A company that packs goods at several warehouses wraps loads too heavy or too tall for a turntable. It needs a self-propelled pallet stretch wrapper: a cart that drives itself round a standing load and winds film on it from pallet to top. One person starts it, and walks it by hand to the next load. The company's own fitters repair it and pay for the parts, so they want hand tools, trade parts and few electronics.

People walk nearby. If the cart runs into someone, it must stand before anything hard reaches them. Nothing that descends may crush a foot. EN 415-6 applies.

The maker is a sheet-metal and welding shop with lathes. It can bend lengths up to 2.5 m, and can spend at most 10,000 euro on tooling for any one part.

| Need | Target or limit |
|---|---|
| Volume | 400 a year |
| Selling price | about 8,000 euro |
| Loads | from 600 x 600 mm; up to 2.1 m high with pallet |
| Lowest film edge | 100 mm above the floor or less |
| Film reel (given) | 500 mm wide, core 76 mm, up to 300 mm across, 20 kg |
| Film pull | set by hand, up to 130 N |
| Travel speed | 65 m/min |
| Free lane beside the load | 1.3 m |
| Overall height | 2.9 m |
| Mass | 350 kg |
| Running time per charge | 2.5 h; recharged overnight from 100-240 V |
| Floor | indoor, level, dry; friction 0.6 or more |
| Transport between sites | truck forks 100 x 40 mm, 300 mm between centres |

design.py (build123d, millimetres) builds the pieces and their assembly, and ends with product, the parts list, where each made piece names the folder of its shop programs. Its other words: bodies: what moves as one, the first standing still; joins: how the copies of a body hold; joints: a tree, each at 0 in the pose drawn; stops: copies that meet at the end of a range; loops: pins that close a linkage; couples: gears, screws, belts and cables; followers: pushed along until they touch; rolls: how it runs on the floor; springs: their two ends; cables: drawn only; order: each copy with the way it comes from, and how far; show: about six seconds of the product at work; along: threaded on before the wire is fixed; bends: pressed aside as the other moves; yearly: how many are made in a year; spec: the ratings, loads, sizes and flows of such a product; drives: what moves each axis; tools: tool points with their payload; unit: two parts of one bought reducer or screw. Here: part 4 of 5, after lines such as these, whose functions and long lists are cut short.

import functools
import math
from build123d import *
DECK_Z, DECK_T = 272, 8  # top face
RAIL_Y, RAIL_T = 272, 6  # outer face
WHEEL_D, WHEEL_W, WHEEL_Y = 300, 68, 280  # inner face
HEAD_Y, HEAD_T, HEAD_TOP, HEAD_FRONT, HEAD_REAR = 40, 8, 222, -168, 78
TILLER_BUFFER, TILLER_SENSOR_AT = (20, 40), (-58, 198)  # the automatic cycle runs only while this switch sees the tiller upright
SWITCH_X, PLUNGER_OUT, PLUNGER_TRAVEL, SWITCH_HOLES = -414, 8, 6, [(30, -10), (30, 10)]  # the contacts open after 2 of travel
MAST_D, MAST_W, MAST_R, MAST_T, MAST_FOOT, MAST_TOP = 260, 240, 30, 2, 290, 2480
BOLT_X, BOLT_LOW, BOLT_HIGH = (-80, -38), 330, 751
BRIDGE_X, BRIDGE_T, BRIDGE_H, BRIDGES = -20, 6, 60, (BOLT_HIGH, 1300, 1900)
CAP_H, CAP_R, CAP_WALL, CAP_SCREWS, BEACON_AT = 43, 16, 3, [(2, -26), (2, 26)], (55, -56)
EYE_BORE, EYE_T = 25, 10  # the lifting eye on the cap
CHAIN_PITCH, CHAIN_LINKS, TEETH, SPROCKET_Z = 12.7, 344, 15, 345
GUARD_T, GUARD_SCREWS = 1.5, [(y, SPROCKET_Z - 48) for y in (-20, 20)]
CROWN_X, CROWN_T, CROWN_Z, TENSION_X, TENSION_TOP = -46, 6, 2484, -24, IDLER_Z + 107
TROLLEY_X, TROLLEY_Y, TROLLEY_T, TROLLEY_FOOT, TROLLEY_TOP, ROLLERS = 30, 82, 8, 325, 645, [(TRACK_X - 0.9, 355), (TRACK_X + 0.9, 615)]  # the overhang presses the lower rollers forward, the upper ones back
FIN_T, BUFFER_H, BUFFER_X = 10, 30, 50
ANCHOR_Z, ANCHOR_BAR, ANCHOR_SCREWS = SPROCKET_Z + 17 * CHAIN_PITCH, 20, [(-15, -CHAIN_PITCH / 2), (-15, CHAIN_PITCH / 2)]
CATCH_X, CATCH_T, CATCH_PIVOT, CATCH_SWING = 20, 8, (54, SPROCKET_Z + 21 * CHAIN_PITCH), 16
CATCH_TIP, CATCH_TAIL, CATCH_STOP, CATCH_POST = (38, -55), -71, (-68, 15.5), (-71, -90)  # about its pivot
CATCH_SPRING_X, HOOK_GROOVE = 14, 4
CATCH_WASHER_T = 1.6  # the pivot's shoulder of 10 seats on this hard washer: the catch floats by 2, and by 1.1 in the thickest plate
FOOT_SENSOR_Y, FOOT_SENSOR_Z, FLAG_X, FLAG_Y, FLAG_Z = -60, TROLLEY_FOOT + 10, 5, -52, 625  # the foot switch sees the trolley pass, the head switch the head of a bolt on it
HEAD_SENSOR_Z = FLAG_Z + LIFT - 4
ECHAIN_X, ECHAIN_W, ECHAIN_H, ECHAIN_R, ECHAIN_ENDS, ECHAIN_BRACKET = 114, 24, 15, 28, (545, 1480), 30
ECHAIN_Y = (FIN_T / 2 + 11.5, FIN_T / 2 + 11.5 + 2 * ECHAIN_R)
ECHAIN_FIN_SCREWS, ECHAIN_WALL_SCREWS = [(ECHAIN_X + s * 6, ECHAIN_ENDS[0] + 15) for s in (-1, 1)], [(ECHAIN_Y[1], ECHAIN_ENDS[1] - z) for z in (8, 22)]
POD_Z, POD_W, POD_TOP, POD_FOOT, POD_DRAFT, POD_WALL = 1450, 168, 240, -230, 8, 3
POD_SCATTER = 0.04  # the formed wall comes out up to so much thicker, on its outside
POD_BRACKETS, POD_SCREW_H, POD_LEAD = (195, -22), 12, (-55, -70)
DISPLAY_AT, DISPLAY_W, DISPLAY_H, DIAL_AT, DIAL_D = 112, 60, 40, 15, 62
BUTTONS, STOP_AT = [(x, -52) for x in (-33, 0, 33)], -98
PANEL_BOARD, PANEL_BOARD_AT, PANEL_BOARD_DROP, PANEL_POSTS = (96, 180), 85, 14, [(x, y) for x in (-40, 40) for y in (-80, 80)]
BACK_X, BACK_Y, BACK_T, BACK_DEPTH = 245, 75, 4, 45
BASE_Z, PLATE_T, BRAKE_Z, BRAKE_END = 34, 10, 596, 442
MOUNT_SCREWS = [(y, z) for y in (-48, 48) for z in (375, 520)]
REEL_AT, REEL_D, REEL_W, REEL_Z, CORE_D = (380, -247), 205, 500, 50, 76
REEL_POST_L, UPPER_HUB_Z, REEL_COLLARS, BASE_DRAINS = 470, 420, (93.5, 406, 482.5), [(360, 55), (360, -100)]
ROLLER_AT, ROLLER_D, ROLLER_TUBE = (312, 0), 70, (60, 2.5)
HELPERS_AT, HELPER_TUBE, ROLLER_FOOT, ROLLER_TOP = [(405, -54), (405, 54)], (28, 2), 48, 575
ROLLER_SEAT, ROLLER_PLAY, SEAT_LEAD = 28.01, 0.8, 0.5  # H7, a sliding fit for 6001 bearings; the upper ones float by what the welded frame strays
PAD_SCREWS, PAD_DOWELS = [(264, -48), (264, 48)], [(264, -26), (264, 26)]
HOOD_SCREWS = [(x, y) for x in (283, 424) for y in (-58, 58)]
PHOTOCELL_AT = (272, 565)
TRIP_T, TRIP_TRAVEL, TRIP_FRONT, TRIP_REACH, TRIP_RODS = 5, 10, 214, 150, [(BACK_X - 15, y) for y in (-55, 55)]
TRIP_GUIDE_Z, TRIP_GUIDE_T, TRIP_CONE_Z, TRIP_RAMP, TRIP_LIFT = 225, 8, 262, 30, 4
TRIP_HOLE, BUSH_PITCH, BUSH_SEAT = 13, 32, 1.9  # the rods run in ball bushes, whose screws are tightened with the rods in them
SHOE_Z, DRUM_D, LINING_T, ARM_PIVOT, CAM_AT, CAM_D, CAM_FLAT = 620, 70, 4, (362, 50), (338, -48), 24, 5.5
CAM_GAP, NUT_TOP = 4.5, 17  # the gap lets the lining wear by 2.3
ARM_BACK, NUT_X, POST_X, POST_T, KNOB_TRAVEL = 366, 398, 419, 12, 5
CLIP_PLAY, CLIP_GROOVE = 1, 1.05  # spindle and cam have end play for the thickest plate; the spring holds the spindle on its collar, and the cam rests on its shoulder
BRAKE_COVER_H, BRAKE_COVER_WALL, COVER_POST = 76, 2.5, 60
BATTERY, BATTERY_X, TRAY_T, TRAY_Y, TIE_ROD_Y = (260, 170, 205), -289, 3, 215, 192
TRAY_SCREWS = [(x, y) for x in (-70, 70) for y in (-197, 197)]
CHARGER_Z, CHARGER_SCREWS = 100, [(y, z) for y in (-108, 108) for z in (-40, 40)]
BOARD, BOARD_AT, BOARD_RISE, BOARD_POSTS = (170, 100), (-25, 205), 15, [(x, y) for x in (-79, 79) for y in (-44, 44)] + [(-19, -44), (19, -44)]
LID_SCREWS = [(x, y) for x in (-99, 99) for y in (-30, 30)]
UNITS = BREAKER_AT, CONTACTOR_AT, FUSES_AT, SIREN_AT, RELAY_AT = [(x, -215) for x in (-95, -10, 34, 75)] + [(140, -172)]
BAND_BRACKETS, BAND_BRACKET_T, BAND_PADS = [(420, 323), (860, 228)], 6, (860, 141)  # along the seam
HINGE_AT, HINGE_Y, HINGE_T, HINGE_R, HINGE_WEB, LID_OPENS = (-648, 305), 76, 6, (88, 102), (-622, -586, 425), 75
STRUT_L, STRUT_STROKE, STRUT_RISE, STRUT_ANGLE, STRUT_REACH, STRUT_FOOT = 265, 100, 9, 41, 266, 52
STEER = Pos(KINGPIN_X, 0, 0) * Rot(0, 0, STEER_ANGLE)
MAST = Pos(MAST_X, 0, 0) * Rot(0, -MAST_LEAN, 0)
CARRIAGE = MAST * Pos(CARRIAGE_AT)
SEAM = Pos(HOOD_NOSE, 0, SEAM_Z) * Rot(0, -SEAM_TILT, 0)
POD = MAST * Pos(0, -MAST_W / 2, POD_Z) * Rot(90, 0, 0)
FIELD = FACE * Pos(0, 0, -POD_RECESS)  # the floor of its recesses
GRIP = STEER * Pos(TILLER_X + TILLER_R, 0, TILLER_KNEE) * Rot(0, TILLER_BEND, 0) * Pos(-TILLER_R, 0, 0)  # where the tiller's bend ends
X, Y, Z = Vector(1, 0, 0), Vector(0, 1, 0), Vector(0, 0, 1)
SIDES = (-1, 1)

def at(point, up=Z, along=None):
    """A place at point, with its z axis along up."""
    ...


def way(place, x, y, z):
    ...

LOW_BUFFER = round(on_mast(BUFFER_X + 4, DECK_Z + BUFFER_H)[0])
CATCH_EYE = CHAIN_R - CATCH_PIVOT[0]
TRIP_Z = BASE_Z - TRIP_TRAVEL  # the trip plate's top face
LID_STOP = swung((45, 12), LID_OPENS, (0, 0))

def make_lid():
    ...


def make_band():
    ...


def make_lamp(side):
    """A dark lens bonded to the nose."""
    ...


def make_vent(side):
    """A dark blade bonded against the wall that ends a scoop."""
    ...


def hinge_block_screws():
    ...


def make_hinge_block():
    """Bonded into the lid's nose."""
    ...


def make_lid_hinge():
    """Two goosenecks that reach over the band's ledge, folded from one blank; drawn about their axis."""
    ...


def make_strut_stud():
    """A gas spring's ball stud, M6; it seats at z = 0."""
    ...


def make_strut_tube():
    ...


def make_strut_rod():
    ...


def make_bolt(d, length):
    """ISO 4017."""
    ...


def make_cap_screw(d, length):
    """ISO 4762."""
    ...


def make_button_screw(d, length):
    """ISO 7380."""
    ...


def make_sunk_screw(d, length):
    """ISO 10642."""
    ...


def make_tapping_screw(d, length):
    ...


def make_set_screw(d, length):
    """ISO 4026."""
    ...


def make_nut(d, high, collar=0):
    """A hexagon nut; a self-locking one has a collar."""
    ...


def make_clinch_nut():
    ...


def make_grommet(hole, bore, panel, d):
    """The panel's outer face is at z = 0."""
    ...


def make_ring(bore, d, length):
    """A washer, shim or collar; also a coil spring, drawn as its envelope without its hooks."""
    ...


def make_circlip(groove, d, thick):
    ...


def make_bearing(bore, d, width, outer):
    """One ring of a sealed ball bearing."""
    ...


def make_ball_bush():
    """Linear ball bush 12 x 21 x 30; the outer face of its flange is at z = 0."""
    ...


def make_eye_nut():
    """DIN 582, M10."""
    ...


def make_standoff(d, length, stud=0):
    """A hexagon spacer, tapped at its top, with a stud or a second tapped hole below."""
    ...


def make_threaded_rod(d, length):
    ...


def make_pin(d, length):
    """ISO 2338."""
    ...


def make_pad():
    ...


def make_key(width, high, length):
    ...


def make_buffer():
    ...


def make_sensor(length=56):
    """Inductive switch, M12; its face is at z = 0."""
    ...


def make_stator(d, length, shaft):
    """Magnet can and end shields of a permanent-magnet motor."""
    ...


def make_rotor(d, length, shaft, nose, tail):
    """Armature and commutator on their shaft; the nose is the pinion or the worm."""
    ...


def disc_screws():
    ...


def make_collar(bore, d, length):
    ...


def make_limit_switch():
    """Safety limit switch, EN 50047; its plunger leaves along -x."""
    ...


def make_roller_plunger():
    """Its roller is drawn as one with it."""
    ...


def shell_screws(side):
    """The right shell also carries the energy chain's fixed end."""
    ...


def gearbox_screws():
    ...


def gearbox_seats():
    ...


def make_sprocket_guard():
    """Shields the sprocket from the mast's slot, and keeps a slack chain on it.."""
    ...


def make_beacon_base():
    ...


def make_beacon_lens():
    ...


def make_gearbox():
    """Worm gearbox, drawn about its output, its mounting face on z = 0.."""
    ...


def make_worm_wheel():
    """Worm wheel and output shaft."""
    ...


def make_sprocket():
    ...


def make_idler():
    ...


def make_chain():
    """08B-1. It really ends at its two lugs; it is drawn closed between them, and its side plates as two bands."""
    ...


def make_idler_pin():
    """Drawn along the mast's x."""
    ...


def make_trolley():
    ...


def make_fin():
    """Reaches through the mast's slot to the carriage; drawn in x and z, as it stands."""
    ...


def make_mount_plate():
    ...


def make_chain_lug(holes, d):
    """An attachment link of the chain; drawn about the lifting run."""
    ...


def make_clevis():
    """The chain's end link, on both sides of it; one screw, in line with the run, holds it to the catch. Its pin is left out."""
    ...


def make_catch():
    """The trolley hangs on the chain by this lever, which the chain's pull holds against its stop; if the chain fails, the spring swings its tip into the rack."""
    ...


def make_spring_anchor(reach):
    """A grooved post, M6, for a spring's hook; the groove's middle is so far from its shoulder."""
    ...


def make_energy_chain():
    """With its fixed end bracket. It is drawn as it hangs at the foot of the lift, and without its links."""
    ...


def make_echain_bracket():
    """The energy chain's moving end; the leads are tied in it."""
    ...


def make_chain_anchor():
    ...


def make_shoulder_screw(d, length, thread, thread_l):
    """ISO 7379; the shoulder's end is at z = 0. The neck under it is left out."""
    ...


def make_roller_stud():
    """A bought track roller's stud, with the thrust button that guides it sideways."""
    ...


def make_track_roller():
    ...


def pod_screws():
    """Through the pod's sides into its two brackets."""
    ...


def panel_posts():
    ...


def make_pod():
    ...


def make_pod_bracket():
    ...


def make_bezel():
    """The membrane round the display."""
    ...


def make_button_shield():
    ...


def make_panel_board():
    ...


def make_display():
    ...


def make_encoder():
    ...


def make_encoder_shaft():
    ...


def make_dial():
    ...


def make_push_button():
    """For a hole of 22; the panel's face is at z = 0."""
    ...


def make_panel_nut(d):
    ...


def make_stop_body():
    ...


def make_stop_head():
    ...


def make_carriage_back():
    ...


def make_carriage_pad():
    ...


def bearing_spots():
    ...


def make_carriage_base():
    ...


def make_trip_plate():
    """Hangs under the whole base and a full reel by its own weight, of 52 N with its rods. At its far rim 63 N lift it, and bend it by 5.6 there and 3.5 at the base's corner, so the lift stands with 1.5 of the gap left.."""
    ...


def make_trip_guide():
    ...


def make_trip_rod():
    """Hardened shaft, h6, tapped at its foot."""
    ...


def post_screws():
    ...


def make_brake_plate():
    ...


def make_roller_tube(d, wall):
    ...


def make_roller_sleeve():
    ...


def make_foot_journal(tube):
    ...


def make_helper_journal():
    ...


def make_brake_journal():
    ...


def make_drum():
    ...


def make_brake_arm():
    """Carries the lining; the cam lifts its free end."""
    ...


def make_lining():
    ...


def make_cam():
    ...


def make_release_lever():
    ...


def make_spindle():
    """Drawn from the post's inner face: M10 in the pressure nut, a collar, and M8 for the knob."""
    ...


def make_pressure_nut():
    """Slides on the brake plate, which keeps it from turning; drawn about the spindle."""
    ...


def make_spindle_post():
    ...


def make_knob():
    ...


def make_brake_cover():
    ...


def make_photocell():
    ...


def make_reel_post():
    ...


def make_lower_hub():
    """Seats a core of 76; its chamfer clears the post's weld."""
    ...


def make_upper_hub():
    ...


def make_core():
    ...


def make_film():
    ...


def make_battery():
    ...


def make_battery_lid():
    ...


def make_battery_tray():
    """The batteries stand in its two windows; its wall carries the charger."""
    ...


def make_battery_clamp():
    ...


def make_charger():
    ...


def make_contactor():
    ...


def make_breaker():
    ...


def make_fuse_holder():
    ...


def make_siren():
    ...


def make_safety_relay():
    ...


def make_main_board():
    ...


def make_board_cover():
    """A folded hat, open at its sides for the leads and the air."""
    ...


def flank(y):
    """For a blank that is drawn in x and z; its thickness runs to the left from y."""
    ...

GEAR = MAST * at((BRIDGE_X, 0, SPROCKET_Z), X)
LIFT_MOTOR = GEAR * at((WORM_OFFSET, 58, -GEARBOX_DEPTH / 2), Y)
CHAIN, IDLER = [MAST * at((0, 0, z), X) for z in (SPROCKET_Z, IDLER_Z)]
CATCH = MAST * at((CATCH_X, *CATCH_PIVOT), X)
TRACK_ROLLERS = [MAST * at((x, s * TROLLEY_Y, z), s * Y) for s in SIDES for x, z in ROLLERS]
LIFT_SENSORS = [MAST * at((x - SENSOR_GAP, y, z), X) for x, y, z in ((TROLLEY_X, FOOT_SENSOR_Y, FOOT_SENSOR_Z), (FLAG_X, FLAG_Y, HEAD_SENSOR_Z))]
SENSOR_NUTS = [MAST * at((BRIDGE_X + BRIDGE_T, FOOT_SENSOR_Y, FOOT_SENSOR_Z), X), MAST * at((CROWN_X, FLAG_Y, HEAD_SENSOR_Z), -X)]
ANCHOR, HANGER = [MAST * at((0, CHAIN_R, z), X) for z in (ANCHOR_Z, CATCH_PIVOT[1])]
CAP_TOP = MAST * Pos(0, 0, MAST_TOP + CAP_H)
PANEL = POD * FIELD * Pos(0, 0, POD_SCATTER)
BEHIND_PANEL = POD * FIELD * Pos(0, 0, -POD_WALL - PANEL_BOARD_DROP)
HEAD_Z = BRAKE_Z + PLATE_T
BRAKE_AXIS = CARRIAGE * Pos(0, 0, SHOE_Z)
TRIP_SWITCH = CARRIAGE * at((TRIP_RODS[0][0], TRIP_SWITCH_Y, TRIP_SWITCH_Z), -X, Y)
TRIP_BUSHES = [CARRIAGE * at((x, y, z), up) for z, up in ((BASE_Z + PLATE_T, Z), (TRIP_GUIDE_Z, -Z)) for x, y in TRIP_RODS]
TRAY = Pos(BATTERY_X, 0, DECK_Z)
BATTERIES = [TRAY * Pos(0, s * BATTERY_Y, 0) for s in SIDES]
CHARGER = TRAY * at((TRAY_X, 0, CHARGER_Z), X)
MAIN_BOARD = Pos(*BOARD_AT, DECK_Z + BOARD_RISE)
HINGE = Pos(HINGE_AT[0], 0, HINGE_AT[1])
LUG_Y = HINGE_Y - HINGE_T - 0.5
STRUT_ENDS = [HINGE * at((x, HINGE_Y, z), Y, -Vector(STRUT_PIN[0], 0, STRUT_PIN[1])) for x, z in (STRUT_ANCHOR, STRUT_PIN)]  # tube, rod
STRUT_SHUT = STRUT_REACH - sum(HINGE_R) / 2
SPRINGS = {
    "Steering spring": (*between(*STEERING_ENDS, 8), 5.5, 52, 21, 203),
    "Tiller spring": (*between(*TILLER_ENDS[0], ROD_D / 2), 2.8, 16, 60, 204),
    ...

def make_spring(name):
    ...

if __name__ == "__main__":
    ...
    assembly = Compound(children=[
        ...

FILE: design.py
        *[CAP_TOP * Pos(x, y, 0) * make_ring(6.4, 12, 1.6) for x, y in CAP_SCREWS],  # Cap washer
        *[CAP_TOP * Pos(x, y, 1.6) * make_button_screw(6, 12) for x, y in CAP_SCREWS],  # Cap screw
        CAP_TOP * Pos(*BEACON_AT, 0) * make_beacon_base(),  # Beacon base-1
        CAP_TOP * Pos(*BEACON_AT, 14) * make_beacon_lens(),  # Beacon lens-1
        CAP_TOP * Pos(*BEACON_AT, -CAP_WALL - 3) * make_panel_nut(20),  # Beacon nut-1
        # Lift
        GEAR * make_gearbox(),  # Lift gearbox-1
        GEAR * make_worm_wheel(),  # Worm wheel-1
        LIFT_MOTOR * make_stator(76, 130, 12),  # Lift stator-1
        LIFT_MOTOR * make_rotor(76, 130, 12, 93, -2),  # Lift rotor-1
        *[MAST * Pos(0, 0, BOLT_LOW) * place * make_sunk_screw(6, 16) for place in gearbox_seats()],  # Gearbox screw
        GEAR * Pos(6.5, 0, 20) * make_key(6, 6, 20),  # Sprocket key-1
        CHAIN * make_sprocket(),  # Sprocket-1
        CHAIN * at((0, -20, 14), -Y) * make_set_screw(6, 10),  # Sprocket set screw-1
        MAST * make_sprocket_guard(),  # Sprocket guard-1
        *[MAST * at((BRIDGE_X + BRIDGE_T + GUARD_T, y, z), X) * make_button_screw(4, 6) for y, z in GUARD_SCREWS],  # Guard screw
        CHAIN * make_chain(),  # Chain-1
        IDLER * Rot(0, 0, 180 / TEETH) * make_idler(),  # Idler-1
        IDLER * Pos(0, 0, -9) * make_ring(16, 26.5, 18),  # Idler ring-1
        IDLER * make_idler_pin(),  # Idler pin-1
        IDLER * Pos(0, 0, 9.05) * make_circlip(15.2, 21, 1),  # Idler clip-1
        IDLER * at((0, 0, CROWN_X), -Z) * make_ring(17, 30, 3),  # Idler washer-1
        IDLER * at((0, 0, CROWN_X - 3), -Z) * make_nut(16, 8),  # Idler nut-1
        MAST * Pos(TENSION_X, 0, TENSION_TOP) * make_threaded_rod(10, 120),  # Tension rod-1
        MAST * Pos(TENSION_X, 0, CROWN_Z + CROWN_T) * make_nut(10, 8.4, 3),  # Tension nut-1
        MAST * Pos(TENSION_X, 0, TENSION_TOP - EYE_T - 5) * make_nut(10, 5),  # Eye lock nut-1
        MAST * Pos(TENSION_X, 0, TENSION_TOP - EYE_T) * make_eye_nut(),  # Lifting eye-1
        Pos(LOW_BUFFER, 0, DECK_Z) * make_buffer(),  # Buffer-1
        MAST * at((BUFFER_X, 0, CROWN_Z), -Z) * make_buffer(),  # Buffer-2
        *[place * make_sensor() for place in LIFT_SENSORS],  # Lift sensor
        *[place * make_nut(12, 6) for place in SENSOR_NUTS],  # Lift sensor nut
        MAST * make_trolley(),  # Trolley-1
        flank(FIN_T / 2) * make_fin(),  # Fin-1
        CARRIAGE * at((BACK_X - PLATE_T, 0, 0), X) * make_mount_plate(),  # Mount plate-1
        ANCHOR * Pos(0, 0, TROLLEY_X - ANCHOR_BAR) * make_chain_anchor(),  # Chain anchor-1
        ANCHOR * Pos(0, 0, 7.3) * make_chain_lug(ANCHOR_SCREWS, 5.5),  # Chain lug-1
        HANGER * make_clevis(),  # Chain clevis-1
        CATCH * Pos(CATCH_EYE, 0, CATCH_T) * make_sunk_screw(10, 20),  # Clevis screw-1
        CATCH * at((*CATCH_STOP, TROLLEY_X - CATCH_X), -Z) * make_cap_screw(8, 8),  # Catch stud-1
        CATCH * at((*CATCH_POST, TROLLEY_X - CATCH_X), -Z) * make_spring_anchor(TROLLEY_X - CATCH_SPRING_X),  # Long spring anchor-1
        CATCH * at((CATCH_TAIL, 0, 0), -Z) * make_spring_anchor(CATCH_X - CATCH_SPRING_X),  # Short spring anchor-1
        *[ANCHOR * at((x, y, 7.3), -Z) * make_cap_screw(5, 16) for x, y in ANCHOR_SCREWS],  # Chain lug screw
        *[place * make_roller_stud() for place in TRACK_ROLLERS],  # Track roller stud
        *[place * make_track_roller() for place in TRACK_ROLLERS],  # Track roller
        *[place * at((0, 0, -TROLLEY_T), -Z) * make_nut(12, 6) for place in TRACK_ROLLERS],  # Track roller nut
        MAST * at((FLAG_X + 6.4, FLAG_Y, FLAG_Z), -X) * make_bolt(10, 30),  # Flag bolt-1
        MAST * at((TROLLEY_X, FLAG_Y, FLAG_Z), -X) * make_nut(10, 5),  # Flag nut-1
        CATCH * make_catch(),  # Catch-1
        MAST * at((TROLLEY_X, *CATCH_PIVOT), -X) * make_ring(10.5, 18, CATCH_WASHER_T),  # Catch washer-1
        MAST * at((TROLLEY_X - CATCH_WASHER_T, *CATCH_PIVOT), -X) * make_shoulder_screw(12, 10, 10, 16),  # Catch screw-1
        MAST * at((TROLLEY_X + TROLLEY_T, *CATCH_PIVOT), X, Z) * make_nut(10, 5),  # Catch nut-1
        SPRINGS["Catch spring"][0] * make_spring("Catch spring"),  # Catch spring-1
        MAST * make_energy_chain(),  # Energy chain-1
        *[MAST * Pos(0, 0, MAST_FOOT) * place * make_sunk_screw(3, 8) for place in shell_screws(1)[2:]],  # Energy chain screw
        MAST * make_echain_bracket(),  # Energy chain bracket-1
        *[MAST * at((x, -FIN_T / 2, z), -Y) * make_cap_screw(4, 16) for x, z in ECHAIN_FIN_SCREWS],  # Chain bracket screw
        # Panel
        POD * make_pod(),  # Pod-1
        *[POD * Pos(0, y, 0) * make_pod_bracket() for y in POD_BRACKETS],  # Pod bracket
        *[POD * place * at((0, 0, -POD_WALL - 2), -Z) * make_clinch_nut() for place in pod_screws()],  # Pod nut
        POD * Pos(*POD_LEAD, 0) * make_grommet(30, 24, MAST_T, 35),  # Panel lead grommet-1
        *[POD * place * Pos(0, 0, POD_SCATTER) * make_button_screw(4, 8) for place in pod_screws()],  # Pod screw
        PANEL * make_bezel(),  # Bezel-1
        PANEL * make_button_shield(),  # Button shield-1
        BEHIND_PANEL * Pos(0, PANEL_BOARD_AT, -1.6) * make_panel_board(),  # Panel board-1
        *[BEHIND_PANEL * Pos(x, y, 0) * make_standoff(3, PANEL_BOARD_DROP) for x, y in panel_posts()],  # Panel post
        *[PANEL * Pos(x, y, 0) * make_button_screw(3, 8) for x, y in panel_posts()],  # Panel post screw
        *[BEHIND_PANEL * at((x, y, -1.6), -Z) * make_button_screw(3, 6) for x, y in panel_posts()],  # Panel board screw
        BEHIND_PANEL * Pos(0, DISPLAY_AT, 0) * make_display(),  # Display-1
        BEHIND_PANEL * Pos(0, DIAL_AT, 0) * make_encoder(),  # Encoder-1
        BEHIND_PANEL * Pos(0, DIAL_AT, 4) * make_encoder_shaft(),  # Encoder shaft-1
        PANEL * Pos(0, DIAL_AT, 1) * make_dial(),  # Dial-1
        PANEL * Pos(*BUTTONS[0], 1) * make_push_button(),  # Start button-1
        PANEL * Pos(*BUTTONS[1], 1) * make_push_button(),  # Reset button-1

        PANEL * Pos(*BUTTONS[2], 1) * make_push_button(),  # Power button-1
        PANEL * Pos(0, STOP_AT, 1) * make_stop_body(),  # Emergency stop-1
        PANEL * Pos(0, STOP_AT, 1) * make_stop_head(),  # Emergency stop head-1
        *[POD * FIELD * Pos(x, y, -POD_WALL - 3) * make_panel_nut(22) for x, y in [*BUTTONS, (0, STOP_AT)]],  # Button nut
        # Film carriage
        CARRIAGE * make_carriage_back(),  # Carriage back-1
        CARRIAGE * Pos(0, 0, BRAKE_Z - PLATE_T) * make_carriage_pad(),  # Carriage pad-1
        CARRIAGE * Pos(0, 0, BASE_Z) * make_carriage_base(),  # Carriage base-1
        CARRIAGE * Pos(*REEL_AT, BASE_Z) * make_reel_post(),  # Reel post-1
        *[CARRIAGE * at((BACK_X + BACK_T, y, z), X) * make_bolt(10, 16) for y, z in MOUNT_SCREWS],  # Carriage bolt
        CARRIAGE * Pos(0, 0, TRIP_GUIDE_Z) * make_trip_guide(),  # Trip guide-1
        *[place * make_ball_bush() for place in TRIP_BUSHES],  # Trip bush
        *[place * Pos(0, s * BUSH_PITCH / 2, BUSH_SEAT) * make_cap_screw(4, 8) for place in TRIP_BUSHES for s in SIDES],  # Trip bush screw
        CARRIAGE * Pos(0, 0, TRIP_Z - TRIP_T) * make_trip_plate(),  # Trip plate-1
        *[CARRIAGE * Pos(x, y, TRIP_Z) * make_trip_rod() for x, y in TRIP_RODS],  # Trip rod
        *[CARRIAGE * at((x, y, TRIP_Z - TRIP_T), -Z) * make_sunk_screw(5, 12) for x, y in TRIP_RODS],  # Trip plate screw
        *[CARRIAGE * Pos(x, y, TRIP_GUIDE_Z + TRIP_GUIDE_T) * make_circlip(11.5, 16, 1) for x, y in TRIP_RODS],  # Trip rod clip
        TRIP_SWITCH * make_limit_switch(),  # Trip switch-1
        TRIP_SWITCH * at((-PLUNGER_OUT, 0, 0), X, Z) * make_roller_plunger(),  # Trip plunger-1
        *[TRIP_SWITCH * Pos(x, y, 15) * make_cap_screw(4, 35) for x, y in SWITCH_HOLES],  # Trip switch screw
        *[CARRIAGE * Pos(x, y, BRAKE_Z - 8) * make_pin(6, 16) for x, y in PAD_DOWELS],  # Brake plate dowel
        CARRIAGE * Pos(0, 0, BRAKE_Z) * make_brake_plate(),  # Brake plate-1
        *[CARRIAGE * Pos(x, y, HEAD_Z) * make_cap_screw(8, 20) for x, y in PAD_SCREWS],  # Brake plate screw
        *[CARRIAGE * Pos(x, y, z) * make_bearing(12, 28, 8, False) for z in (BASE_Z + PLATE_T - 8, BRAKE_Z - ROLLER_PLAY) for x, y in bearing_spots()],  # Roller bearing inner
        *[CARRIAGE * Pos(x, y, z) * make_bearing(12, 28, 8, True) for z in (BASE_Z + PLATE_T - 8, BRAKE_Z - ROLLER_PLAY) for x, y in bearing_spots()],  # Roller bearing outer
        CARRIAGE * Pos(*ROLLER_AT, ROLLER_FOOT) * make_roller_tube(*ROLLER_TUBE),  # Brake roller-1
        CARRIAGE * Pos(*ROLLER_AT, ROLLER_FOOT + 4) * make_roller_sleeve(),  # Roller sleeve-1
        CARRIAGE * at((*ROLLER_AT, ROLLER_FOOT), -Z) * make_foot_journal(ROLLER_TUBE),  # Brake roller foot-1
        CARRIAGE * Pos(*ROLLER_AT, ROLLER_TOP) * make_brake_journal(),  # Brake journal-1
        *[CARRIAGE * Pos(x, y, ROLLER_FOOT) * make_roller_tube(*HELPER_TUBE) for x, y in HELPERS_AT],  # Helper roller
        *[CARRIAGE * at((x, y, ROLLER_FOOT), -Z) * make_foot_journal(HELPER_TUBE) for x, y in HELPERS_AT],  # Helper foot
        *[CARRIAGE * Pos(x, y, ROLLER_TOP) * make_helper_journal() for x, y in HELPERS_AT],  # Helper journal
        CARRIAGE * Pos(*ROLLER_AT, SHOE_Z) * make_drum(),  # Brake drum-1
        CARRIAGE * at((ROLLER_AT[0] - 15, ROLLER_AT[1], SHOE_Z + 19), -X) * make_set_screw(6, 10),  # Drum set screw-1
        CARRIAGE * Pos(0, 0, SHOE_Z - 10) * make_brake_arm(),  # Brake arm-1
        CARRIAGE * Pos(*ROLLER_AT, SHOE_Z - 10) * make_lining(),  # Brake lining-1
        CARRIAGE * Pos(*ARM_PIVOT, HEAD_Z) * make_ring(10.2, 16, SHOE_Z - 10 - HEAD_Z),  # Brake arm spacer-1
        CARRIAGE * Pos(*ARM_PIVOT, HEAD_Z) * make_shoulder_screw(10, 25, 8, 13),  # Brake arm screw-1
        CARRIAGE * Pos(*CAM_AT, HEAD_Z) * make_cam(),  # Release cam-1
        CARRIAGE * Pos(*CAM_AT, BRAKE_Z - CLIP_PLAY - 1.02) * make_circlip(8, 16, 1),  # Brake clip-1
        BRAKE_AXIS * at((POST_X + POST_T + CLIP_PLAY + 0.02, 0, 0), X, -Z) * make_circlip(8, 16, 1),  # Brake clip-2
        CARRIAGE * Pos(*CAM_AT, HEAD_Z + BRAKE_COVER_H + 9) * make_release_lever(),  # Release lever-1
        BRAKE_AXIS * at((POST_X, 0, 0), X) * make_spindle_post(),  # Spindle post-1
        *[CARRIAGE * at((x, y, BRAKE_Z), -Z) * make_cap_screw(6, 20) for x, y in post_screws()],  # Spindle post screw
        BRAKE_AXIS * at((POST_X, 0, 0), X) * make_spindle(),  # Spindle-1
        BRAKE_AXIS * at((NUT_X, 0, 0), X) * make_pressure_nut(),  # Pressure nut-1
        BRAKE_AXIS * Pos(NUT_X + 5, 12, NUT_TOP - 10) * make_pin(4, 55),  # Pointer-1
        SPRINGS["Brake spring"][0] * make_spring("Brake spring"),  # Brake spring-1
        BRAKE_AXIS * at((POST_X + 26.5, 0, 0), X) * make_nut(8, 4),  # Knob nut-1
        BRAKE_AXIS * at((POST_X + 30.5, 0, 0), X) * make_knob(),  # Tension knob-1
        CARRIAGE * Pos(0, 0, HEAD_Z) * make_brake_cover(),  # Brake cover-1
        *[CARRIAGE * Pos(x, y, HEAD_Z) * make_standoff(5, COVER_POST, 8) for x, y in HOOD_SCREWS],  # Brake cover post
        *[CARRIAGE * Pos(x, y, HEAD_Z + COVER_POST + BRAKE_COVER_WALL) * make_button_screw(5, 10) for x, y in HOOD_SCREWS],  # Brake cover screw
        CARRIAGE * at((PHOTOCELL_AT[0], BACK_Y, PHOTOCELL_AT[1]), Y) * make_photocell(),  # Photocell-1
        CARRIAGE * at((PHOTOCELL_AT[0], BACK_Y - BACK_T - 3, PHOTOCELL_AT[1]), Y) * make_panel_nut(18),  # Photocell nut-1
        CARRIAGE * at((BACK_X, 0, PHOTOCELL_AT[1]), -X) * make_grommet(20, 12, BACK_T, 22.5),  # Photocell grommet-1
        CARRIAGE * Pos(*REEL_AT, BASE_Z + PLATE_T) * make_lower_hub(),  # Lower hub-1
        CARRIAGE * Pos(*REEL_AT, UPPER_HUB_Z) * make_upper_hub(),  # Upper hub-1
        *[CARRIAGE * Pos(*REEL_AT, z) * make_collar(20, 32, 14) for z in REEL_COLLARS],  # Hub collar
        *[CARRIAGE * Pos(*REEL_AT, z + 7) * at((18, 0, 0), X) * make_set_screw(6, 8) for z in REEL_COLLARS],  # Hub set screw
        CARRIAGE * Pos(*REEL_AT, REEL_Z - 2) * make_core(),  # Reel core-1
        CARRIAGE * Pos(*REEL_AT, REEL_Z - 2) * make_film(),  # Film-1
        # Electrics
        TRAY * make_battery_tray(),  # Battery tray-1
        *[TRAY * Pos(x, y, TRAY_T) * make_bolt(8, 12) for x, y in TRAY_SCREWS],  # Tray screw
        *[place * make_battery() for place in BATTERIES],  # Battery
        *[place * Pos(0, 0, BATTERY[2] - 25) * make_battery_lid() for place in BATTERIES],  # Battery lid
        TRAY * Pos(0, 0, BATTERY[2]) * make_battery_clamp(),  # Battery clamp-1
        *[TRAY * Pos(0, s * TIE_ROD_Y, 221) * make_threaded_rod(8, 230) for s in SIDES],  # Tie rod
        *[TRAY * Pos(0, s * TIE_ROD_Y, BATTERY[2] + 3) * make_nut(8, 6.8, 2.4) for s in SIDES],  # Tie rod nut
        CHARGER * make_charger(),  # Charger-1
        *[CHARGER * Pos(x, y, 2) * make_button_screw(5, 12) for x, y in CHARGER_SCREWS],  # Charger screw
        *[CHARGER * at((x, y, -TRAY_T), -Z) * make_nut(5, 4.7, 1.5) for x, y in CHARGER_SCREWS],  # Charger nut
        MAIN_BOARD * make_main_board(),  # Main board-1
        *[MAIN_BOARD * Pos(x, y, -BOARD_RISE) * make_standoff(4, BOARD_RISE, 8) for x, y in BOARD_POSTS],  # Board post
        *[MAIN_BOARD * Pos(x, y, 1.6) * make_button_screw(4, 8) for x, y in BOARD_POSTS],  # Board screw
        Pos(*BOARD_AT, DECK_Z) * make_board_cover(),  # Board cover-1
        *[Pos(*BOARD_AT, DECK_Z) * Pos(x, y, 1.5) * make_button_screw(5, 10) for x, y in LID_SCREWS],  # Board cover screw
        Pos(*CONTACTOR_AT, DECK_Z) * make_contactor(),  # Contactor-1
        Pos(*BREAKER_AT, DECK_Z) * make_breaker(),  # Main breaker-1
        Pos(*FUSES_AT, DECK_Z) * make_fuse_holder(),  # Fuse holder-1
        Pos(*SIREN_AT, DECK_Z) * make_siren(),  # Siren-1
        Pos(*RELAY_AT, DECK_Z) * make_safety_relay(),  # Safety relay-1
        *[Pos(x, y + s * 30, DECK_Z + 3) * make_button_screw(5, 12) for x, y in UNITS for s in SIDES],  # Unit screw
        # Hood
        SEAM * make_band(),  # Hood band-1
        *[SEAM * Pos(x, s * y, 0) * make_ring(6.4, 12, 1.6) for x, y in BAND_BRACKETS for s in SIDES],  # Band washer
        *[SEAM * Pos(x, s * y, 1.6) * make_button_screw(6, 12) for x, y in BAND_BRACKETS for s in SIDES],  # Band screw
        *[SEAM * at((BAND_PADS[0], s * BAND_PADS[1], 0), -Z) * make_pad() for s in SIDES],  # Lid pad
        SEAM * make_lamp(-1),  # Left nose insert-1
        SEAM * make_lamp(1),  # Right nose insert-1
        SEAM * make_lid(),  # Hood lid-1
        Pos() * make_vent(-1),  # Left vent-1
        Pos() * make_vent(1),  # Right vent-1
        Pos() * make_hinge_block(),  # Hinge block-1
        HINGE * make_lid_hinge(),  # Lid hinge-1
        *[at((x, y, HINGE_WEB[2] - HINGE_T), -Z) * make_tapping_screw(4.2, 16) for x, y in hinge_block_screws()],  # Hinge block screw
        *[HINGE * at((0, s * LUG_Y, 0), s * Y) * make_shoulder_screw(8, 10, 6, 11) for s in SIDES],  # Lid hinge screw
        *[HINGE * at((0, s * (LUG_Y - 6), 0), -s * Y) * make_nut(6, 3) for s in SIDES],  # Lid hinge nut
        *[HINGE * at((LID_STOP[0], s * LUG_Y, LID_STOP[1]), s * Y) * make_cap_screw(6, 8) for s in SIDES],  # Lid stop screw
        *[end * make_strut_stud() for end in STRUT_ENDS],  # Strut stud
        STRUT_ENDS[0] * make_strut_tube(),  # Strut tube-1
        STRUT_ENDS[0] * Pos(STRUT_SHUT - STRUT_L, 0, 0) * make_strut_rod(),  # Strut rod-1
    ])


# ---- The product ----
def each(name, *numbers):
    """The copies of a piece: all up to one number, or those from one number to another."""
    first, last = (1, *numbers)[-2:] if numbers else (1, 1)
    return [f"{name}-{k}" for k in range(first, last + 1)]


def one(*names):
    return [name if name[-1].isdigit() else f"{name}-1" for name in names]


def xyz(vector):
    return [round(v, 4) for v in Vector(vector)]


def made(material, finish, *names, **more):
    return {name: {"folder": name.lower().replace(" ", "_"), "material": material, "finish": finish, **more} for name in names}


def bought(label, finish, grams, *threads, **more):
    return {"bought": label, "finish": finish, "grams": grams, **({"threads": list(threads)} if threads else {}), **more}


def thread(male, d, start, end, pitch=None, about=(0, 0)):
    coarse = {3: 0.5, 4: 0.7, 5: 0.8, 6: 1, 8: 1.25, 10: 1.5, 12: 1.75, 16: 2, 20: 2.5, 24: 3}
    return {"male": male, "d": d, "pitch": pitch or coarse[d], "from": [*about, start], "to": [*about, end]}


def cross_thread(d, start, end, pitch=None):
    return {**thread(False, d, 0, 0, pitch), "from": list(start), "to": list(end)}


def hinge(name, on, place, axis=Z, moves=None, **more):
    return {"name": name, "type": "hinge", "on": on, "moves": moves or name, "at": xyz(place.position), "axis": xyz(way(place, *axis)), **more}


def slide(name, on, place, axis, low, high, **more):
    return {**hinge(name, on, place, axis, range=[low, high], **more), "type": "slide"}


def joined(how, host, *others):
    return [[*one(other), *one(host), how] for other in others]


def put(copies, side=None, travel=None, **more):
    copies = one(copies) if isinstance(copies, str) and copies[0] != "@" else [copies] if isinstance(copies, str) else copies
    return {"put": copies, **({"from": xyz(side), "travel": travel} if side is not None else {}), **more}


def path(copies, *moves):
    return put(copies, path=[xyz(move) for move in moves])


def group(name, *steps):
    return {"group": name, "steps": [*steps]}


BLUE, WHITE, BLACK, GREY, ZINC = "#232c66 paint", "#f3f3f1 plastic", "#1b1b1d plastic", "#9a9da2 plastic", "zinc steel"
S235, S355, FREE_CUTTING = "mild steel S235", "structural steel S355", "free-cutting steel 11SMnPb30"
TRANSAXLE = "differential axle gearbox 40:1 with DC motor 24 V 350 W and 5 N m spring brake with hand release"
GEARMOTOR = "self-locking worm gearbox 100:1 with DC motor 24 V 150 W and Hall encoder"
SWITCH, TRIP = "safety limit switch with plunger, 2 NC 24 V 3 A", "safety limit switch with roller plunger, 2 NC 24 V 3 A"
STOP, TIP_WHEEL = "emergency stop button 22 mm, 2 NC 24 V 3 A", "polyamide wheel 60 x 25 with axle sleeve, bore 10"
ENCODER, BEACON = "rotary encoder with push switch, 5 V", "amber LED beacon 24 V 3 W"
ACCU, REEL = "AGM lead battery 12 V 75 Ah", "stretch film reel 500 mm on a core of 76"
ROLLER_CHAIN = "roller chain 08B-1 with an attachment link"
STRUT = f"gas spring 6/15, stroke {STRUT_STROKE}, length {STRUT_L}, 200 N, ball sockets"
SIDE_WAYS = (-Y, Y)
UP, BACK = way(MAST, 0, 0, 1), way(MAST, 1, 0, 0)
REARWARD, RIGHT = way(STEER, 1, 0, 0), way(STEER, 0, 1, 0)
OUT = way(PANEL, 0, 0, 1)
GRIP_WAY = way(GRIP, 0, 0, 1)

PIECES = {
    **made(S235, BLUE, "Floor", "Rail", "Deck", "Front wall", "Fork pocket", "Axle lug", "Mast cheek", "Cheek rib", "Mast seat", "Shoe lug", "Switch bracket", "Corner cover", "Hinge lug", "Strut post", "Front hood bracket", "Rear hood bracket",
           "Spring bracket", "Sensor bracket", "Rear cover", "Head top", "Head cheek", "Tiller", "Tiller foot", "Grip", "Tiller fork", "Left fork cheek", "Right fork cheek",
           "Feeler arm", "Bumper shoe", "Knuckle", "Shoe arm", "Mast strap", "Left mast shell", "Right mast shell", "Track", "Bridge", "Motor bridge", "Steering stop", "Buffer post", "Pod bracket", "Mast panel",
           "Trolley", "Fin", "Mount plate", "Chain anchor", "Carriage back", "Carriage pad", "Carriage base", "Trip guide", "Trip plate", "Battery tray", "Battery clamp"),
    **made(S355, BLUE, "Kingpin", "Front axle", "Arm plate", "Catch rack", "Crown", "Reel post"),
    **made(S235, ZINC, "Nut bar", "Arm sleeve", "Spindle post", "Board cover", "Sprocket guard", "Brake roller", "Helper roller", "Brake plate", "Clamp plate"),
    **made("galvanised steel DX51D", ZINC, "Mast shim"),
    **made(S355, ZINC, "Steering lever", "Lid hinge", "Brake roller foot", "Brake journal"),
    **made(FREE_CUTTING, ZINC, "Kingpin housing", "Spring post", "Tiller pin", "Front spring rod", "Rear spring rod", "Feeler pin", "Idler pin",
           "Helper foot", "Helper journal", "Spindle"),
    **made("hardened shaft steel", "ground steel", "Trip rod"),
    **made("case-hardening steel 16MnCr5", ZINC, "Release cam"),
    **made("wear steel 450 HB", "blackened steel", "Catch", "Brake arm"),
    **made("cast iron", "cast iron", "Brake drum"),
    **made("phosphor bronze", "bronze", "Pressure nut"),
    **made("acetal (POM)", BLACK, "Lower hub", "Upper hub", "Spring mandrel"),
    **made("ABS", WHITE, "Hood lid", "Hood band", "Pod"),
    **made("ABS", "#232c66 plastic", "Mast cap", "Brake cover", "Bezel", "Button shield"),
    **made("ABS", BLACK, "Wheel disc", "Tiller cap", "Hinge block", "Left nose insert", "Right nose insert"),
    **made("PA12", BLACK, "Left vent", "Right vent"),
    **made("foam", "#2b2d36 plastic", "Bumper"),
    **made("spring steel", ZINC, *SPRINGS, "Return spring"),
    **made("spring steel", "blackened steel", "Tiller spring"),
    **made("spring steel", "#2b2d36 paint", "Bumper strip", flexible=True),
    **made("FR4", "green", "Main board", "Panel board"),
    **{name: {"bought": size} for size, names in {
        "ISO7380 M3x6": ["Panel board screw"], "ISO7380 M3x8": ["Panel post screw"], "ISO7380 M4x6": ["Guard screw"], "ISO7380 M4x8": ["Pod screw", "Board screw"],
        "ISO7380 M5x10": ["Brake cover screw", "Board cover screw"], "ISO7380 M5x12": ["Disc screw", "Unit screw", "Charger screw"],
        "ISO7380 M6x10": ["Rear cover screw", "Shoe screw"], "ISO7380 M6x12": ["Cap screw", "Band screw"],
        "ISO4762 M4x8": ["Trip bush screw"], "ISO4762 M4x16": ["Chain bracket screw"], "ISO4762 M4x35": ["Switch screw", "Trip switch screw"], "ISO4762 M5x16": ["Chain lug screw"], "ISO4762 M6x8": ["Lid stop screw", "Spring seat"], "ISO4762 M6x20": ["Spindle post screw"],
        "ISO4762 M8x8": ["Catch stud"], "ISO4762 M8x20": ["Housing screw", "Brake plate screw"], "ISO2338 6x16": ["Brake plate dowel"],
        "ISO10642 M3x8": ["Bridge screw", "Energy chain screw"], "ISO10642 M5x12": ["Trip plate screw"], "ISO10642 M6x16": ["Gearbox screw"], "ISO10642 M10x20": ["Clevis screw"],
        "ISO4017 M6x16": ["Striker"], "ISO4017 M10x45": ["Tip roller bolt"],
        "ISO4017 M8x12": ["Tray screw"], "ISO4017 M10x16": ["Carriage bolt"], "ISO4017 M10x25": ["Axle bolt"],
        "ISO4017 M10x30": ["Flag bolt"], "ISO4017 M10x35": ["Arm screw"], "ISO4017 M16x100": ["Feeler bolt"],
        "ISO4026 M6x8": ["Hub set screw"], "ISO4026 M6x10": ["Sprocket set screw", "Drum set screw"], "TAPPING 2.9x6.5": ["Tiller cap screw"], "TAPPING 4.2x16": ["Hinge block screw"],
        "ISO7040 M5": ["Charger nut"], "ISO7040 M8": ["Tie rod nut", "Spring post nut"], "ISO7040 M10": ["Tension nut", "Arm nut", "Tip roller nut"], "ISO7040 M16": ["Wheel nut"], "ISO7040 M20": ["Kingpin nut"],
        "ISO4035 M6": ["Lid hinge nut", "Striker nut"], "ISO4035 M8": ["Knob nut"], "ISO4035 M10": ["Flag nut", "Catch nut", "Eye lock nut"], "ISO4035 M12": ["Tiller pin nut", "Track roller nut"],
        "ISO4035 M12x1": ["Corner sensor nut", "Lift sensor nut", "Tiller sensor nut"], "ISO4035 M16": ["Idler nut"], "ISO4035 M24": ["Feeler nut"], "CLINCH M4": ["Pod nut"],
        "ISO7089 M6": ["Cap washer", "Band washer"], "ISO7089 M16": ["Wheel washer", "Feeler bolt washer", "Idler washer"], "ISO7089 M20": ["Kingpin washer"],
        "ISO7089 M24": ["Feeler washer"], "ROD M8x230": ["Tie rod"], "ROD M10x120": ["Tension rod"], "DIN6799 8": ["Brake clip"],
        "BEARING 6001": ["Roller bearing inner", "Roller bearing outer"], "FOOT 12x2.5": ["Lid pad"],
    }.items() for name in names},
    **{name: {"bought": size, "finish": ZINC} for name, size in {
        "Strap screw": "ISO7380 M4x8", "Tiller screw": "ISO4017 M8x20", "Front wheel screw": "ISO4017 M10x20", "Mast bolt": "ISO4017 M12x30", "Mast washer": "ISO7089 M12"}.items()},
    "Pointer": {"bought": "ISO2338 4x55", "finish": "yellow paint"},
    "Mast panel screw": {"bought": "ISO10642 M3x8", "finish": BLUE},
    "Antistatic strap": bought("antistatic earthing strap 28 x 3", "black rubber", 12, material="rubber"),
    **{name: bought(f"rubber grommet for a {hole} mm hole, {hole} x {bore}, {panel} mm panel", "black rubber", grams, material="rubber", flexible=True) for name, hole, bore, panel, grams in (
        ("Motor lead grommet", 40, 32, DECK_T, 9), ("Switch lead grommet", 20, 15, DECK_T, 3), ("Rail grommet", 12, 8, RAIL_T, 1),
        ("Panel lead grommet", 30, 24, MAST_T, 4), ("Photocell grommet", 20, 12, BACK_T, 2))},
    "Bridge nut": bought("hexagon weld nut DIN 929 M12", BLUE, 14, thread(False, 12, 0, 10), material="mild steel"),
    "Catch washer": bought("hardened washer ISO 7092 10.5x18x1.6, 300 HV", ZINC, 2),
    "Lifting eye": bought("lifting eye nut DIN 582 M10, 230 kg", ZINC, 90, thread(False, 10, 0, EYE_T)),
    "Strut stud": bought(STRUT, ZINC, 6, thread(True, 6, 0, -10)),
    "Strut tube": bought(STRUT, "black paint", 70),
    "Strut rod": bought(STRUT, "chrome", 36),
    "Tiller buffer": bought("polyurethane buffer block 40 x 20 x 8, 90 Shore A", "black rubber", 8, material="rubber"),
    "Kingpin lead bush": bought("push-in cable bush for a 12 mm hole, bore 9.6", BLACK, 1, material="PA6"),
    "Bumper rivet": bought("fir-tree push rivet 5 x 9", GREY, 1, material="PA6"),
    "Tip roller": bought(TIP_WHEEL, BLACK, 75, material="PA6"),
    "Tip roller sleeve": bought(TIP_WHEEL, ZINC, 19),
    "Axle case": bought(TRANSAXLE, "aluminium", 5200),
    "Differential": bought(TRANSAXLE, "steel", 2100),
    "Layshaft": bought(TRANSAXLE, "steel", 650),
    "Traction stator": bought(TRANSAXLE, "black paint", 3000),
    "Traction rotor": bought(TRANSAXLE, "copper", 2200),
    "Traction brake": bought(TRANSAXLE, ZINC, 1100),
    "Half shaft": bought(TRANSAXLE, "steel", 1250, thread(True, 16, WHEEL_Y + 43, WHEEL_Y + 67)),
    "Axle bearing inner": bought(TRANSAXLE, "steel", 45),  # 6205-2RS
    "Axle bearing outer": bought(TRANSAXLE, "steel", 85),
    "Axle seal": bought(TRANSAXLE, "black rubber", 15, material="rubber NBR"),
    "Wheel key": bought("parallel key DIN 6885 B 8x7x32", "steel", 14),
    "Sprocket key": bought("parallel key DIN 6885 B 6x6x20", "steel", 6),
    "Drive wheel": bought("drive wheel 300 x 68, solid rubber on iron, keyed bore 25", "black paint", 4600, *[thread(False, 5, WHEEL_W - 14, WHEEL_W, about=p) for p in disc_screws()]),
    "Drive tyre": bought("drive wheel 300 x 68, solid rubber on iron, keyed bore 25", "black rubber", 2100, material="rubber"),
    "Hub plug": bought("hole plug 30", BLACK, 4, material="PA6"),
    "Kingpin bearing inner": bought("ball bearing 6206-2RS 30x62x16", "steel", 70),
    "Kingpin bearing outer": bought("ball bearing 6206-2RS 30x62x16", "steel", 130),
    "Kingpin spacer": bought("spacer sleeve 30x38x48", "steel", 155),
    "Kingpin shim": bought("support washer DIN 988 30x40x3", "steel", 13),
    "Corner sensor": bought("inductive proximity switch M12x1, range 4 mm, 24 V PNP", "nickel", 30, thread(True, 12, 0, -56, 1)),
    "Lift sensor": bought("inductive proximity switch M12x1, range 4 mm, 24 V PNP", "nickel", 30, thread(True, 12, 0, -56, 1)),
    "Tiller sensor": bought("short inductive proximity switch M12x1, range 4 mm, 24 V PNP", "nickel", 20, thread(True, 12, 0, -30, 1)),
    "Front wheel": bought("wheel 200 x 50, rubber on steel, roller bearing 20", "black paint", 1500),
    "Front tyre": bought("wheel 200 x 50, rubber on steel, roller bearing 20", "black rubber", 680, material="rubber"),
    "Front washer": bought("large washer 10.5x40x3", ZINC, 28),
    "Tiller bush": bought("flanged composite bush 16 x 18 x 12, flange 24", "bronze", 6),
    "Knuckle bush": bought("flanged composite bush 12 x 14 x 9, flange 20", "bronze", 4),
    "Trip bush": bought("sealed linear ball bush 12 x 21 x 30 with two-flat flange, 410 N", "ground steel", 62, material="bearing steel"),
    "Shoe pin": bought("clevis pin 12 x 95 with head and circlip groove", ZINC, 92),
    "Idler clip": bought("shaft circlip DIN 471 16 x 1", "blackened steel", 1, flexible=True),
    **{name: bought("shaft circlip DIN 471 12 x 1", "blackened steel", 1, flexible=True) for name in ("Rod clip", "Shoe pin clip", "Trip rod clip")},
    **{name: bought("push button 22 mm, 1 NO 24 V", colour, 22, thread(True, 22, 0, -16, 1))
       for name, colour in (("Travel button", BLACK), ("Start button", "#2f8f4e plastic"), ("Reset button", "#3566b8 plastic"), ("Power button", WHITE))},
    **{name: bought(f"panel nut M{d}x1", ZINC, 4, thread(False, d, 0, 3, 1)) for name, d in (("Travel button nut", 22), ("Button nut", 22), ("Beacon nut", 20), ("Photocell nut", 18))},
    "Arm plug": bought("tube plug for flat oval tube 75 x 45", BLACK, 30, material="LDPE"),
    "Feeler rim": bought("pneumatic wheel 320 x 118, ribbed, ball bearings 16", GREY, 900),
    "Feeler tyre": bought("pneumatic wheel 320 x 118, ribbed, ball bearings 16", "black rubber", 1900, material="rubber"),
    "Feeler sleeve": bought("pneumatic wheel 320 x 118, ribbed, ball bearings 16", "steel", 250),
    "Hub collar": bought("shaft collar DIN 705 20x32x14", ZINC, 52, cross_thread(6, (10, 0, 7), (16, 0, 7))),
    "Bumper switch": bought(SWITCH, "#c0281e plastic", 90),
    "Switch plunger": bought(SWITCH, "steel", 10),
    "Trip switch": bought(TRIP, "#c0281e plastic", 90),
    "Trip plunger": bought(TRIP, "steel", 10),
    "Cap post": bought("hexagon standoff M6x30, male and female", ZINC, 18, thread(True, 6, 0, -6), thread(False, 6, 18, 30)),
    "Brake cover post": bought("hexagon standoff M5x60, male and female", ZINC, 25, thread(True, 5, 0, -8), thread(False, 5, COVER_POST - 12, COVER_POST)),
    "Board post": bought("hexagon standoff M4x15, male and female", "brass", 5, thread(True, 4, 0, -8), thread(False, 4, 4, BOARD_RISE)),
    "Panel post": bought("hexagon standoff M3x14, female", "brass", 2, thread(False, 3, 0, PANEL_BOARD_DROP)),
    "Beacon base": bought(BEACON, GREY, 70, thread(True, 20, 0, -14, 1)),
    "Beacon lens": bought(BEACON, "#c9601a plastic", 25),
    "Lift gearbox": bought(GEARMOTOR, "aluminium", 1500, *[thread(False, 6, -12, 0, about=p) for p in gearbox_screws()]),
    "Worm wheel": bought(GEARMOTOR, "bronze", 900),
    "Lift stator": bought(GEARMOTOR, "black paint", 1700),
    "Lift rotor": bought(GEARMOTOR, "copper", 1100),
    "Sprocket": bought("sprocket 08B-1, 15 teeth, keyed bore 20", "steel", 350, cross_thread(6, (0, -10, 14), (0, -22.5, 14))),
    "Idler": bought("idler sprocket 08B-1, 15 teeth, ball bearing 16", "steel", 140),
    "Idler ring": bought("idler sprocket 08B-1, 15 teeth, ball bearing 16", "steel", 45),
    "Chain": bought(ROLLER_CHAIN, "blackened steel", 3000),
    "Chain lug": bought(ROLLER_CHAIN, "blackened steel", 14),
    "Chain clevis": bought("chain end clevis for 08B-1, tapped M10", "blackened steel", 85, thread(False, 10, 7.5, CATCH_X)),
    "Long spring anchor": bought("grooved spring anchor M6, 19 long", ZINC, 6, thread(True, 6, 0, -7)),
    "Short spring anchor": bought("grooved spring anchor M6, 9 long", ZINC, 4, thread(True, 6, 0, -7)),
    "Energy chain": bought("energy chain 24 x 15, radius 28, 1080 long, with one end bracket", BLACK, 170,
                           *[cross_thread(3, (MAST_D / 2 - MAST_T, y, z), (ECHAIN_X + 8, y, z)) for y, z in ECHAIN_WALL_SCREWS], material="PA6"),
    "Energy chain bracket": bought("end bracket for energy chain 24 x 15", BLACK, 10, *[cross_thread(4, (x, FIN_T / 2, z), (x, ECHAIN_Y[0] - 5, z)) for x, z in ECHAIN_FIN_SCREWS], material="PA6"),
    "Release lever": bought("lever handle 90, push-on for a flatted shaft of 10", BLACK, 45, material="PA6"),
    "Buffer": bought("rubber buffer 30 x 30, M8", "black rubber", 35, thread(True, 8, 0, -8), material="rubber"),
    "Steering buffer": bought("polyurethane buffer 30 x 30, M8, 90 Shore A", "black rubber", 35, thread(True, 8, 0, -8), material="rubber"),
    "Track roller stud": bought("stud track roller 52, M12, with thrust button", "steel", 80, thread(True, 12, 0, -17)),
    "Track roller": bought("stud track roller 52, M12, with thrust button", "steel", 220),
    "Catch screw": bought("shoulder screw 12 x 10, M10, ISO 7379, 12.9", "blackened steel", 33, thread(True, 10, 0, -16)),
    "Brake arm screw": bought("shoulder screw 10 x 25, M8, ISO 7379, 12.9", "blackened steel", 30, thread(True, 8, 0, -13)),
    "Lid hinge screw": bought("shoulder screw 8 x 10, M6, ISO 7379, 12.9", "blackened steel", 11, thread(True, 6, 0, -11)),
    "Brake arm spacer": bought("spacer sleeve 10x16x4", ZINC, 4),
    "Display": bought("colour LCD module 2.8 inch, 5 V 1 W", "#15171c plastic", 45),
    "Encoder": bought(ENCODER, "steel", 4),
    "Encoder shaft": bought(ENCODER, "aluminium", 2),
    "Dial": bought("jog dial 62, push-on for a D shaft of 6", GREY, 30, material="ABS"),
    "Emergency stop": bought(STOP, "#f0c020 plastic", 45, thread(True, 22, 0, -18, 1)),
    "Emergency stop head": bought(STOP, "#d8401c plastic", 15),
    "Roller sleeve": bought("rubber roller sleeve 60 x 70 x 519", "#2b3f8f plastic", 620, material="rubber"),
    "Brake lining": bought("moulded friction lining 20 x 4", "#4a4038 plastic", 7, material="bakelite"),
    "Tension knob": bought("star knob 60, M8", BLACK, 55, thread(False, 8, 0, 16)),
    "Photocell": bought("diffuse infrared photocell M18x1, range 1 m, 24 V PNP", BLACK, 45, thread(True, 18, 0, -30, 1)),
    "Reel core": bought(REEL, "#a9865c plastic", 600, prop=True, material="card"),
    "Film": bought(REEL, "#dfe1e2 plastic", 12400, prop=True, material="LDPE"),
    "Battery": bought(ACCU, "#55585e plastic", 23500),
    "Battery lid": bought(ACCU, BLACK, 1500),
    "Charger": bought("battery charger 100-240 V to 24 V 10 A, 300 W, with drive-inhibit contact", "aluminium", 1800),
    "Contactor": bought("DC contactor 24 V 80 A with mirror contact, coil 6 W", BLACK, 380),
    "Main breaker": bought("DC circuit breaker 50 A with off lever", BLACK, 90),
    "Fuse holder": bought("two-way fuse holder with blade fuses, 5 A and 15 A", BLACK, 40),
    "Siren": bought("piezo siren 24 V 1 W", BLACK, 50),
    "Safety relay": bought("two-channel safety relay 24 V 2 W with two outputs and monitored reset, on a screw foot", "#e8c020 plastic", 190),
}
for piece, threads in {  # threads between made pieces, and those that a rod or a switch screws through
    "Deck": [thread(False, 8, 0, DECK_T, about=(BATTERY_X, s * TIE_ROD_Y)) for s in SIDES],
    "Spring post": [thread(True, 8, -2.5, -24)],
    "Head cheek": [thread(False, 12, 0, HEAD_T, 1, TILLER_SENSOR_AT)],
    "Motor bridge": [cross_thread(12, *[(BRIDGE_X + x, FOOT_SENSOR_Y, FOOT_SENSOR_Z - BOLT_LOW) for x in (0, BRIDGE_T)], 1)],
    "Crown": [cross_thread(12, *[(CROWN_X + x, FLAG_Y, HEAD_SENSOR_Z) for x in (0, CROWN_T)], 1)],
    "Idler pin": [cross_thread(10, (0, -13, TENSION_X), (0, 13, TENSION_X))],
    "Spindle": [thread(True, 10, -7, -47)],
    "Pressure nut": [thread(False, 10, 0, 10)],
}.items():
    PIECES[piece]["threads"] = threads

STEERING = one("Head top", "Kingpin", "Front axle", "Kingpin spacer", "Kingpin shim", "Steering lever", "Kingpin washer", "Kingpin nut", "Spring post", "Spring post nut", "Rear spring rod", "Arm plate",
               "Feeler arm", "Arm sleeve", "Arm plug", "Feeler pin", "Feeler sleeve", "Feeler bolt washer", "Feeler bolt", "Tiller buffer", "Tiller sensor", "Tiller sensor nut") + each("Rod clip", 3, 4) + [
    copy for name in ("Head cheek", "Kingpin lead bush", "Return spring", "Kingpin bearing inner", "Front washer", "Front wheel screw", "Tiller bush", "Arm screw", "Arm nut", "Feeler washer", "Feeler nut", "Tiller spring") for copy in each(name, 2)]
CARRIED = one("Trolley", "Fin", "Mount plate", "Chain anchor", "Chain lug", "Catch washer", "Catch screw", "Catch nut", "Catch spring", "Flag bolt", "Flag nut", "Carriage back", "Carriage pad", "Carriage base", "Reel post",
               "Brake plate", "Brake arm spacer", "Brake arm screw", "Spindle post", "Brake spring", "Brake cover", "Photocell", "Photocell nut", "Photocell grommet",
               "Catch stud", "Long spring anchor", "Energy chain bracket", "Trip guide", "Trip switch") + [
    copy for name, count in (("Chain lug screw", 2), ("Chain bracket screw", 2), ("Trip bush", 4), ("Trip bush screw", 8), ("Trip switch screw", 2), ("Brake plate dowel", 2),
                             ("Track roller stud", 4), ("Track roller nut", 4), ("Carriage bolt", 4), ("Brake plate screw", 2), ("Roller bearing outer", 6), ("Spindle post screw", 2),
                             ("Brake cover post", 4), ("Brake cover screw", 4), ("Hub collar", 3), ("Hub set screw", 3)) for copy in each(name, count)]
BODIES = {
    "frame": one("Floor"),
    "traction": one("Differential"),
    "layshaft": one("Layshaft"),
    "traction rotor": one("Traction rotor"),
    **{f"{side} wheel": [f"{name}-{k}" for name in ("Half shaft", "Axle bearing inner", "Wheel key", "Drive wheel", "Drive tyre", "Wheel washer", "Wheel nut", "Wheel disc", "Hub plug")]
       + each("Disc screw", 3 * k - 2, 3 * k) for k, side in ((1, "left"), (2, "right"))},
    "steering": STEERING,
    **{f"{side} front wheel": [f"Front wheel-{k}", f"Front tyre-{k}"] for k, side in ((1, "left"), (2, "right"))},
    "tiller": one("Tiller", "Tiller foot", "Tiller fork", "Left fork cheek", "Right fork cheek", "Nut bar", "Tiller pin", "Tiller pin nut", "Front spring rod", "Tiller cap", "Tiller cap screw", "Spring mandrel") + each("Tiller screw", 3)
    + [copy for name in ("Grip", "Rod clip", "Travel button", "Travel button nut") for copy in each(name, 2)],
    "feeler wheel": one("Feeler rim", "Feeler tyre"),
    **{f"{side} shoe": [f"{name}-{k}" for name in ("Bumper shoe", "Knuckle", "Shoe arm", "Clamp plate")] + [copy for n in (k, k + 2) for copy in (f"Striker-{n}", f"Striker nut-{n}", f"Spring seat-{2 * n - 1}")]
       + each("Knuckle bush", 2 * k - 1, 2 * k) + each("Shoe screw", 2 * k - 1, 2 * k) for k, side in ((1, "left"), (2, "right"))},
    **{f"tip roller {k}": [f"Tip roller-{k}"] for k in (1, 2)},
    **{f"plunger {k}": [f"Switch plunger-{k}"] for k in range(1, 5)},
    "sprocket": one("Worm wheel", "Sprocket", "Sprocket key", "Sprocket set screw"),
    "lift rotor": one("Lift rotor"),
    "idler": one("Idler"),
    "carriage": CARRIED,
    **{f"track roller {k}": [f"Track roller-{k}"] for k in range(1, 5)},
    "catch": one("Catch", "Chain clevis", "Clevis screw", "Short spring anchor"),
    "trip plate": one("Trip plate") + [copy for name in ("Trip rod", "Trip plate screw", "Trip rod clip") for copy in each(name, 2)],
    "trip plunger": one("Trip plunger"),
    "brake roller": one("Brake roller", "Roller sleeve", "Brake roller foot", "Brake journal", "Brake drum", "Drum set screw", "Roller bearing inner-1", "Roller bearing inner-4"),
    **{f"helper roller {k}": [f"Helper roller-{k}", f"Helper foot-{k}", f"Helper journal-{k}", f"Roller bearing inner-{k + 1}", f"Roller bearing inner-{k + 4}"] for k in (1, 2)},
    "brake arm": one("Brake arm", "Brake lining"),
    "release lever": one("Release cam", "Brake clip", "Release lever"),
    "tension knob": one("Spindle", "Brake clip-2", "Knob nut", "Tension knob"),
    "pressure nut": one("Pressure nut", "Pointer"),
    "reel": one("Lower hub", "Reel core", "Film"),
    "upper hub": one("Upper hub"),
    "dial": one("Encoder shaft", "Dial"),
    "stop button": one("Emergency stop head"),
    "hood": one("Hood lid", "Left vent", "Right vent", "Hinge block", "Lid hinge", "Strut stud-2") + each("Hinge block screw", 2),
    "strut tube": one("Strut tube"),
    "strut rod": one("Strut rod"),
}

JOINS = [  # every screw and nut that is not self-locking is set with medium threadlocker, but for those that are settings
    # MIG fillet welds; the cheeks' ribs are stitched
    *joined("weld", "Floor", *each("Rail", 2), "Front wall", *each("Fork pocket", 2)),
    *joined("weld", "Deck", *each("Rail", 2), "Front wall", *each("Mast cheek", 2), *each("Mast seat", 2), *each("Hinge lug", 2), *each("Front hood bracket", 2), *each("Rear hood bracket", 2), "Steering stop", "Buffer post", "Spring bracket", "Sensor bracket", "Strut post"),
    *[join for k in (1, 2) for join in joined("weld", f"Rail-{k}", f"Axle lug-{k}", f"Switch bracket-{k}") + joined("weld", f"Knuckle-{k}", f"Bumper shoe-{k}", f"Shoe arm-{k}")],
    *[join for k in (1, 2) for join in joined("weld", f"Fork pocket-{k}", f"Switch bracket-{k + 2}") + joined("weld", f"Mast cheek-{k}", *each("Cheek rib", 2 * k - 1, 2 * k))],
    *joined("weld", "Front wall", *each("Shoe lug", 4), "Corner cover"),
    *joined("weld", "Head top", "Kingpin", *each("Head cheek", 2)), *joined("weld", "Front axle", *each("Head cheek", 2)),
    *joined("weld", "Tiller fork", "Left fork cheek", "Right fork cheek"), *joined("weld", "Tiller", "Tiller foot", *each("Grip", 2)), *joined("weld", "Arm plate", "Feeler arm"),
    *[join for k, side in ((1, "Left"), (2, "Right")) for join in joined("weld", f"{side} mast shell", f"Track-{k}", *each("Mast strap", 5), "Crown", *each("Bridge", 3))],
    *joined("weld", "Right mast shell", "Catch rack"), *joined("weld", "Left mast shell", *each("Pod bracket", 2)),
    *joined("weld", "Motor bridge", *each("Bridge nut", 4)), *joined("weld", "Bridge", *each("Bridge nut", 5, 8)),
    *joined("weld", "Trolley", "Fin", "Chain anchor"), *joined("weld", "Fin", "Mount plate"),
    *joined("weld", "Carriage back", "Carriage pad", "Carriage base", "Trip guide"), *joined("weld", "Carriage base", "Reel post"),
    # Fits
    *joined("press", "Kingpin housing", *each("Kingpin bearing outer", 2)), *[join for k in (1, 2) for join in joined("press", f"Head cheek-{k}", f"Tiller bush-{k}")],
    *[join for k in (1, 2) for join in joined("press", f"Knuckle-{k}", *each("Knuckle bush", 2 * k - 1, 2 * k))],
    *joined("press", "Carriage pad", *each("Brake plate dowel", 2)),
    *joined("press", "Kingpin", *each("Kingpin lead bush", 2)), *joined("snap", "Bumper strip", *each("Bumper rivet", 3)),
    *joined("press", "Feeler arm", "Arm plug"), *joined("press", "Pressure nut", "Pointer"),
    *[join for k in (1, 2) for join in joined("press", f"Pod bracket-{k}", f"Pod nut-{k}", f"Pod nut-{k + 2}")],
    *joined("press", "Brake roller foot", "Roller bearing inner-1"), *joined("press", "Brake journal", "Roller bearing inner-4"),
    *[join for k in (1, 2) for join in joined("press", f"Helper foot-{k}", f"Roller bearing inner-{k + 1}") + joined("press", f"Helper journal-{k}", f"Roller bearing inner-{k + 4}")],
    *joined("press", "Encoder shaft", "Dial"), *joined("press", "Release cam", "Release lever"),
    *[join for k in (1, 2) for join in joined("snap", f"Wheel disc-{k}", f"Hub plug-{k}")],
    *joined("snap", "Spindle", "Brake clip-2"), *joined("snap", "Idler pin", "Idler clip"), *joined("snap", "Release cam", "Brake clip"),
    *joined("snap", "Front spring rod", *each("Rod clip", 2)), *joined("snap", "Rear spring rod", *each("Rod clip", 3, 4)),
    *[join for k in (1, 2) for name in ("Shoe pin", "Trip rod") for join in joined("snap", f"{name}-{k}", f"{name} clip-{k}")],
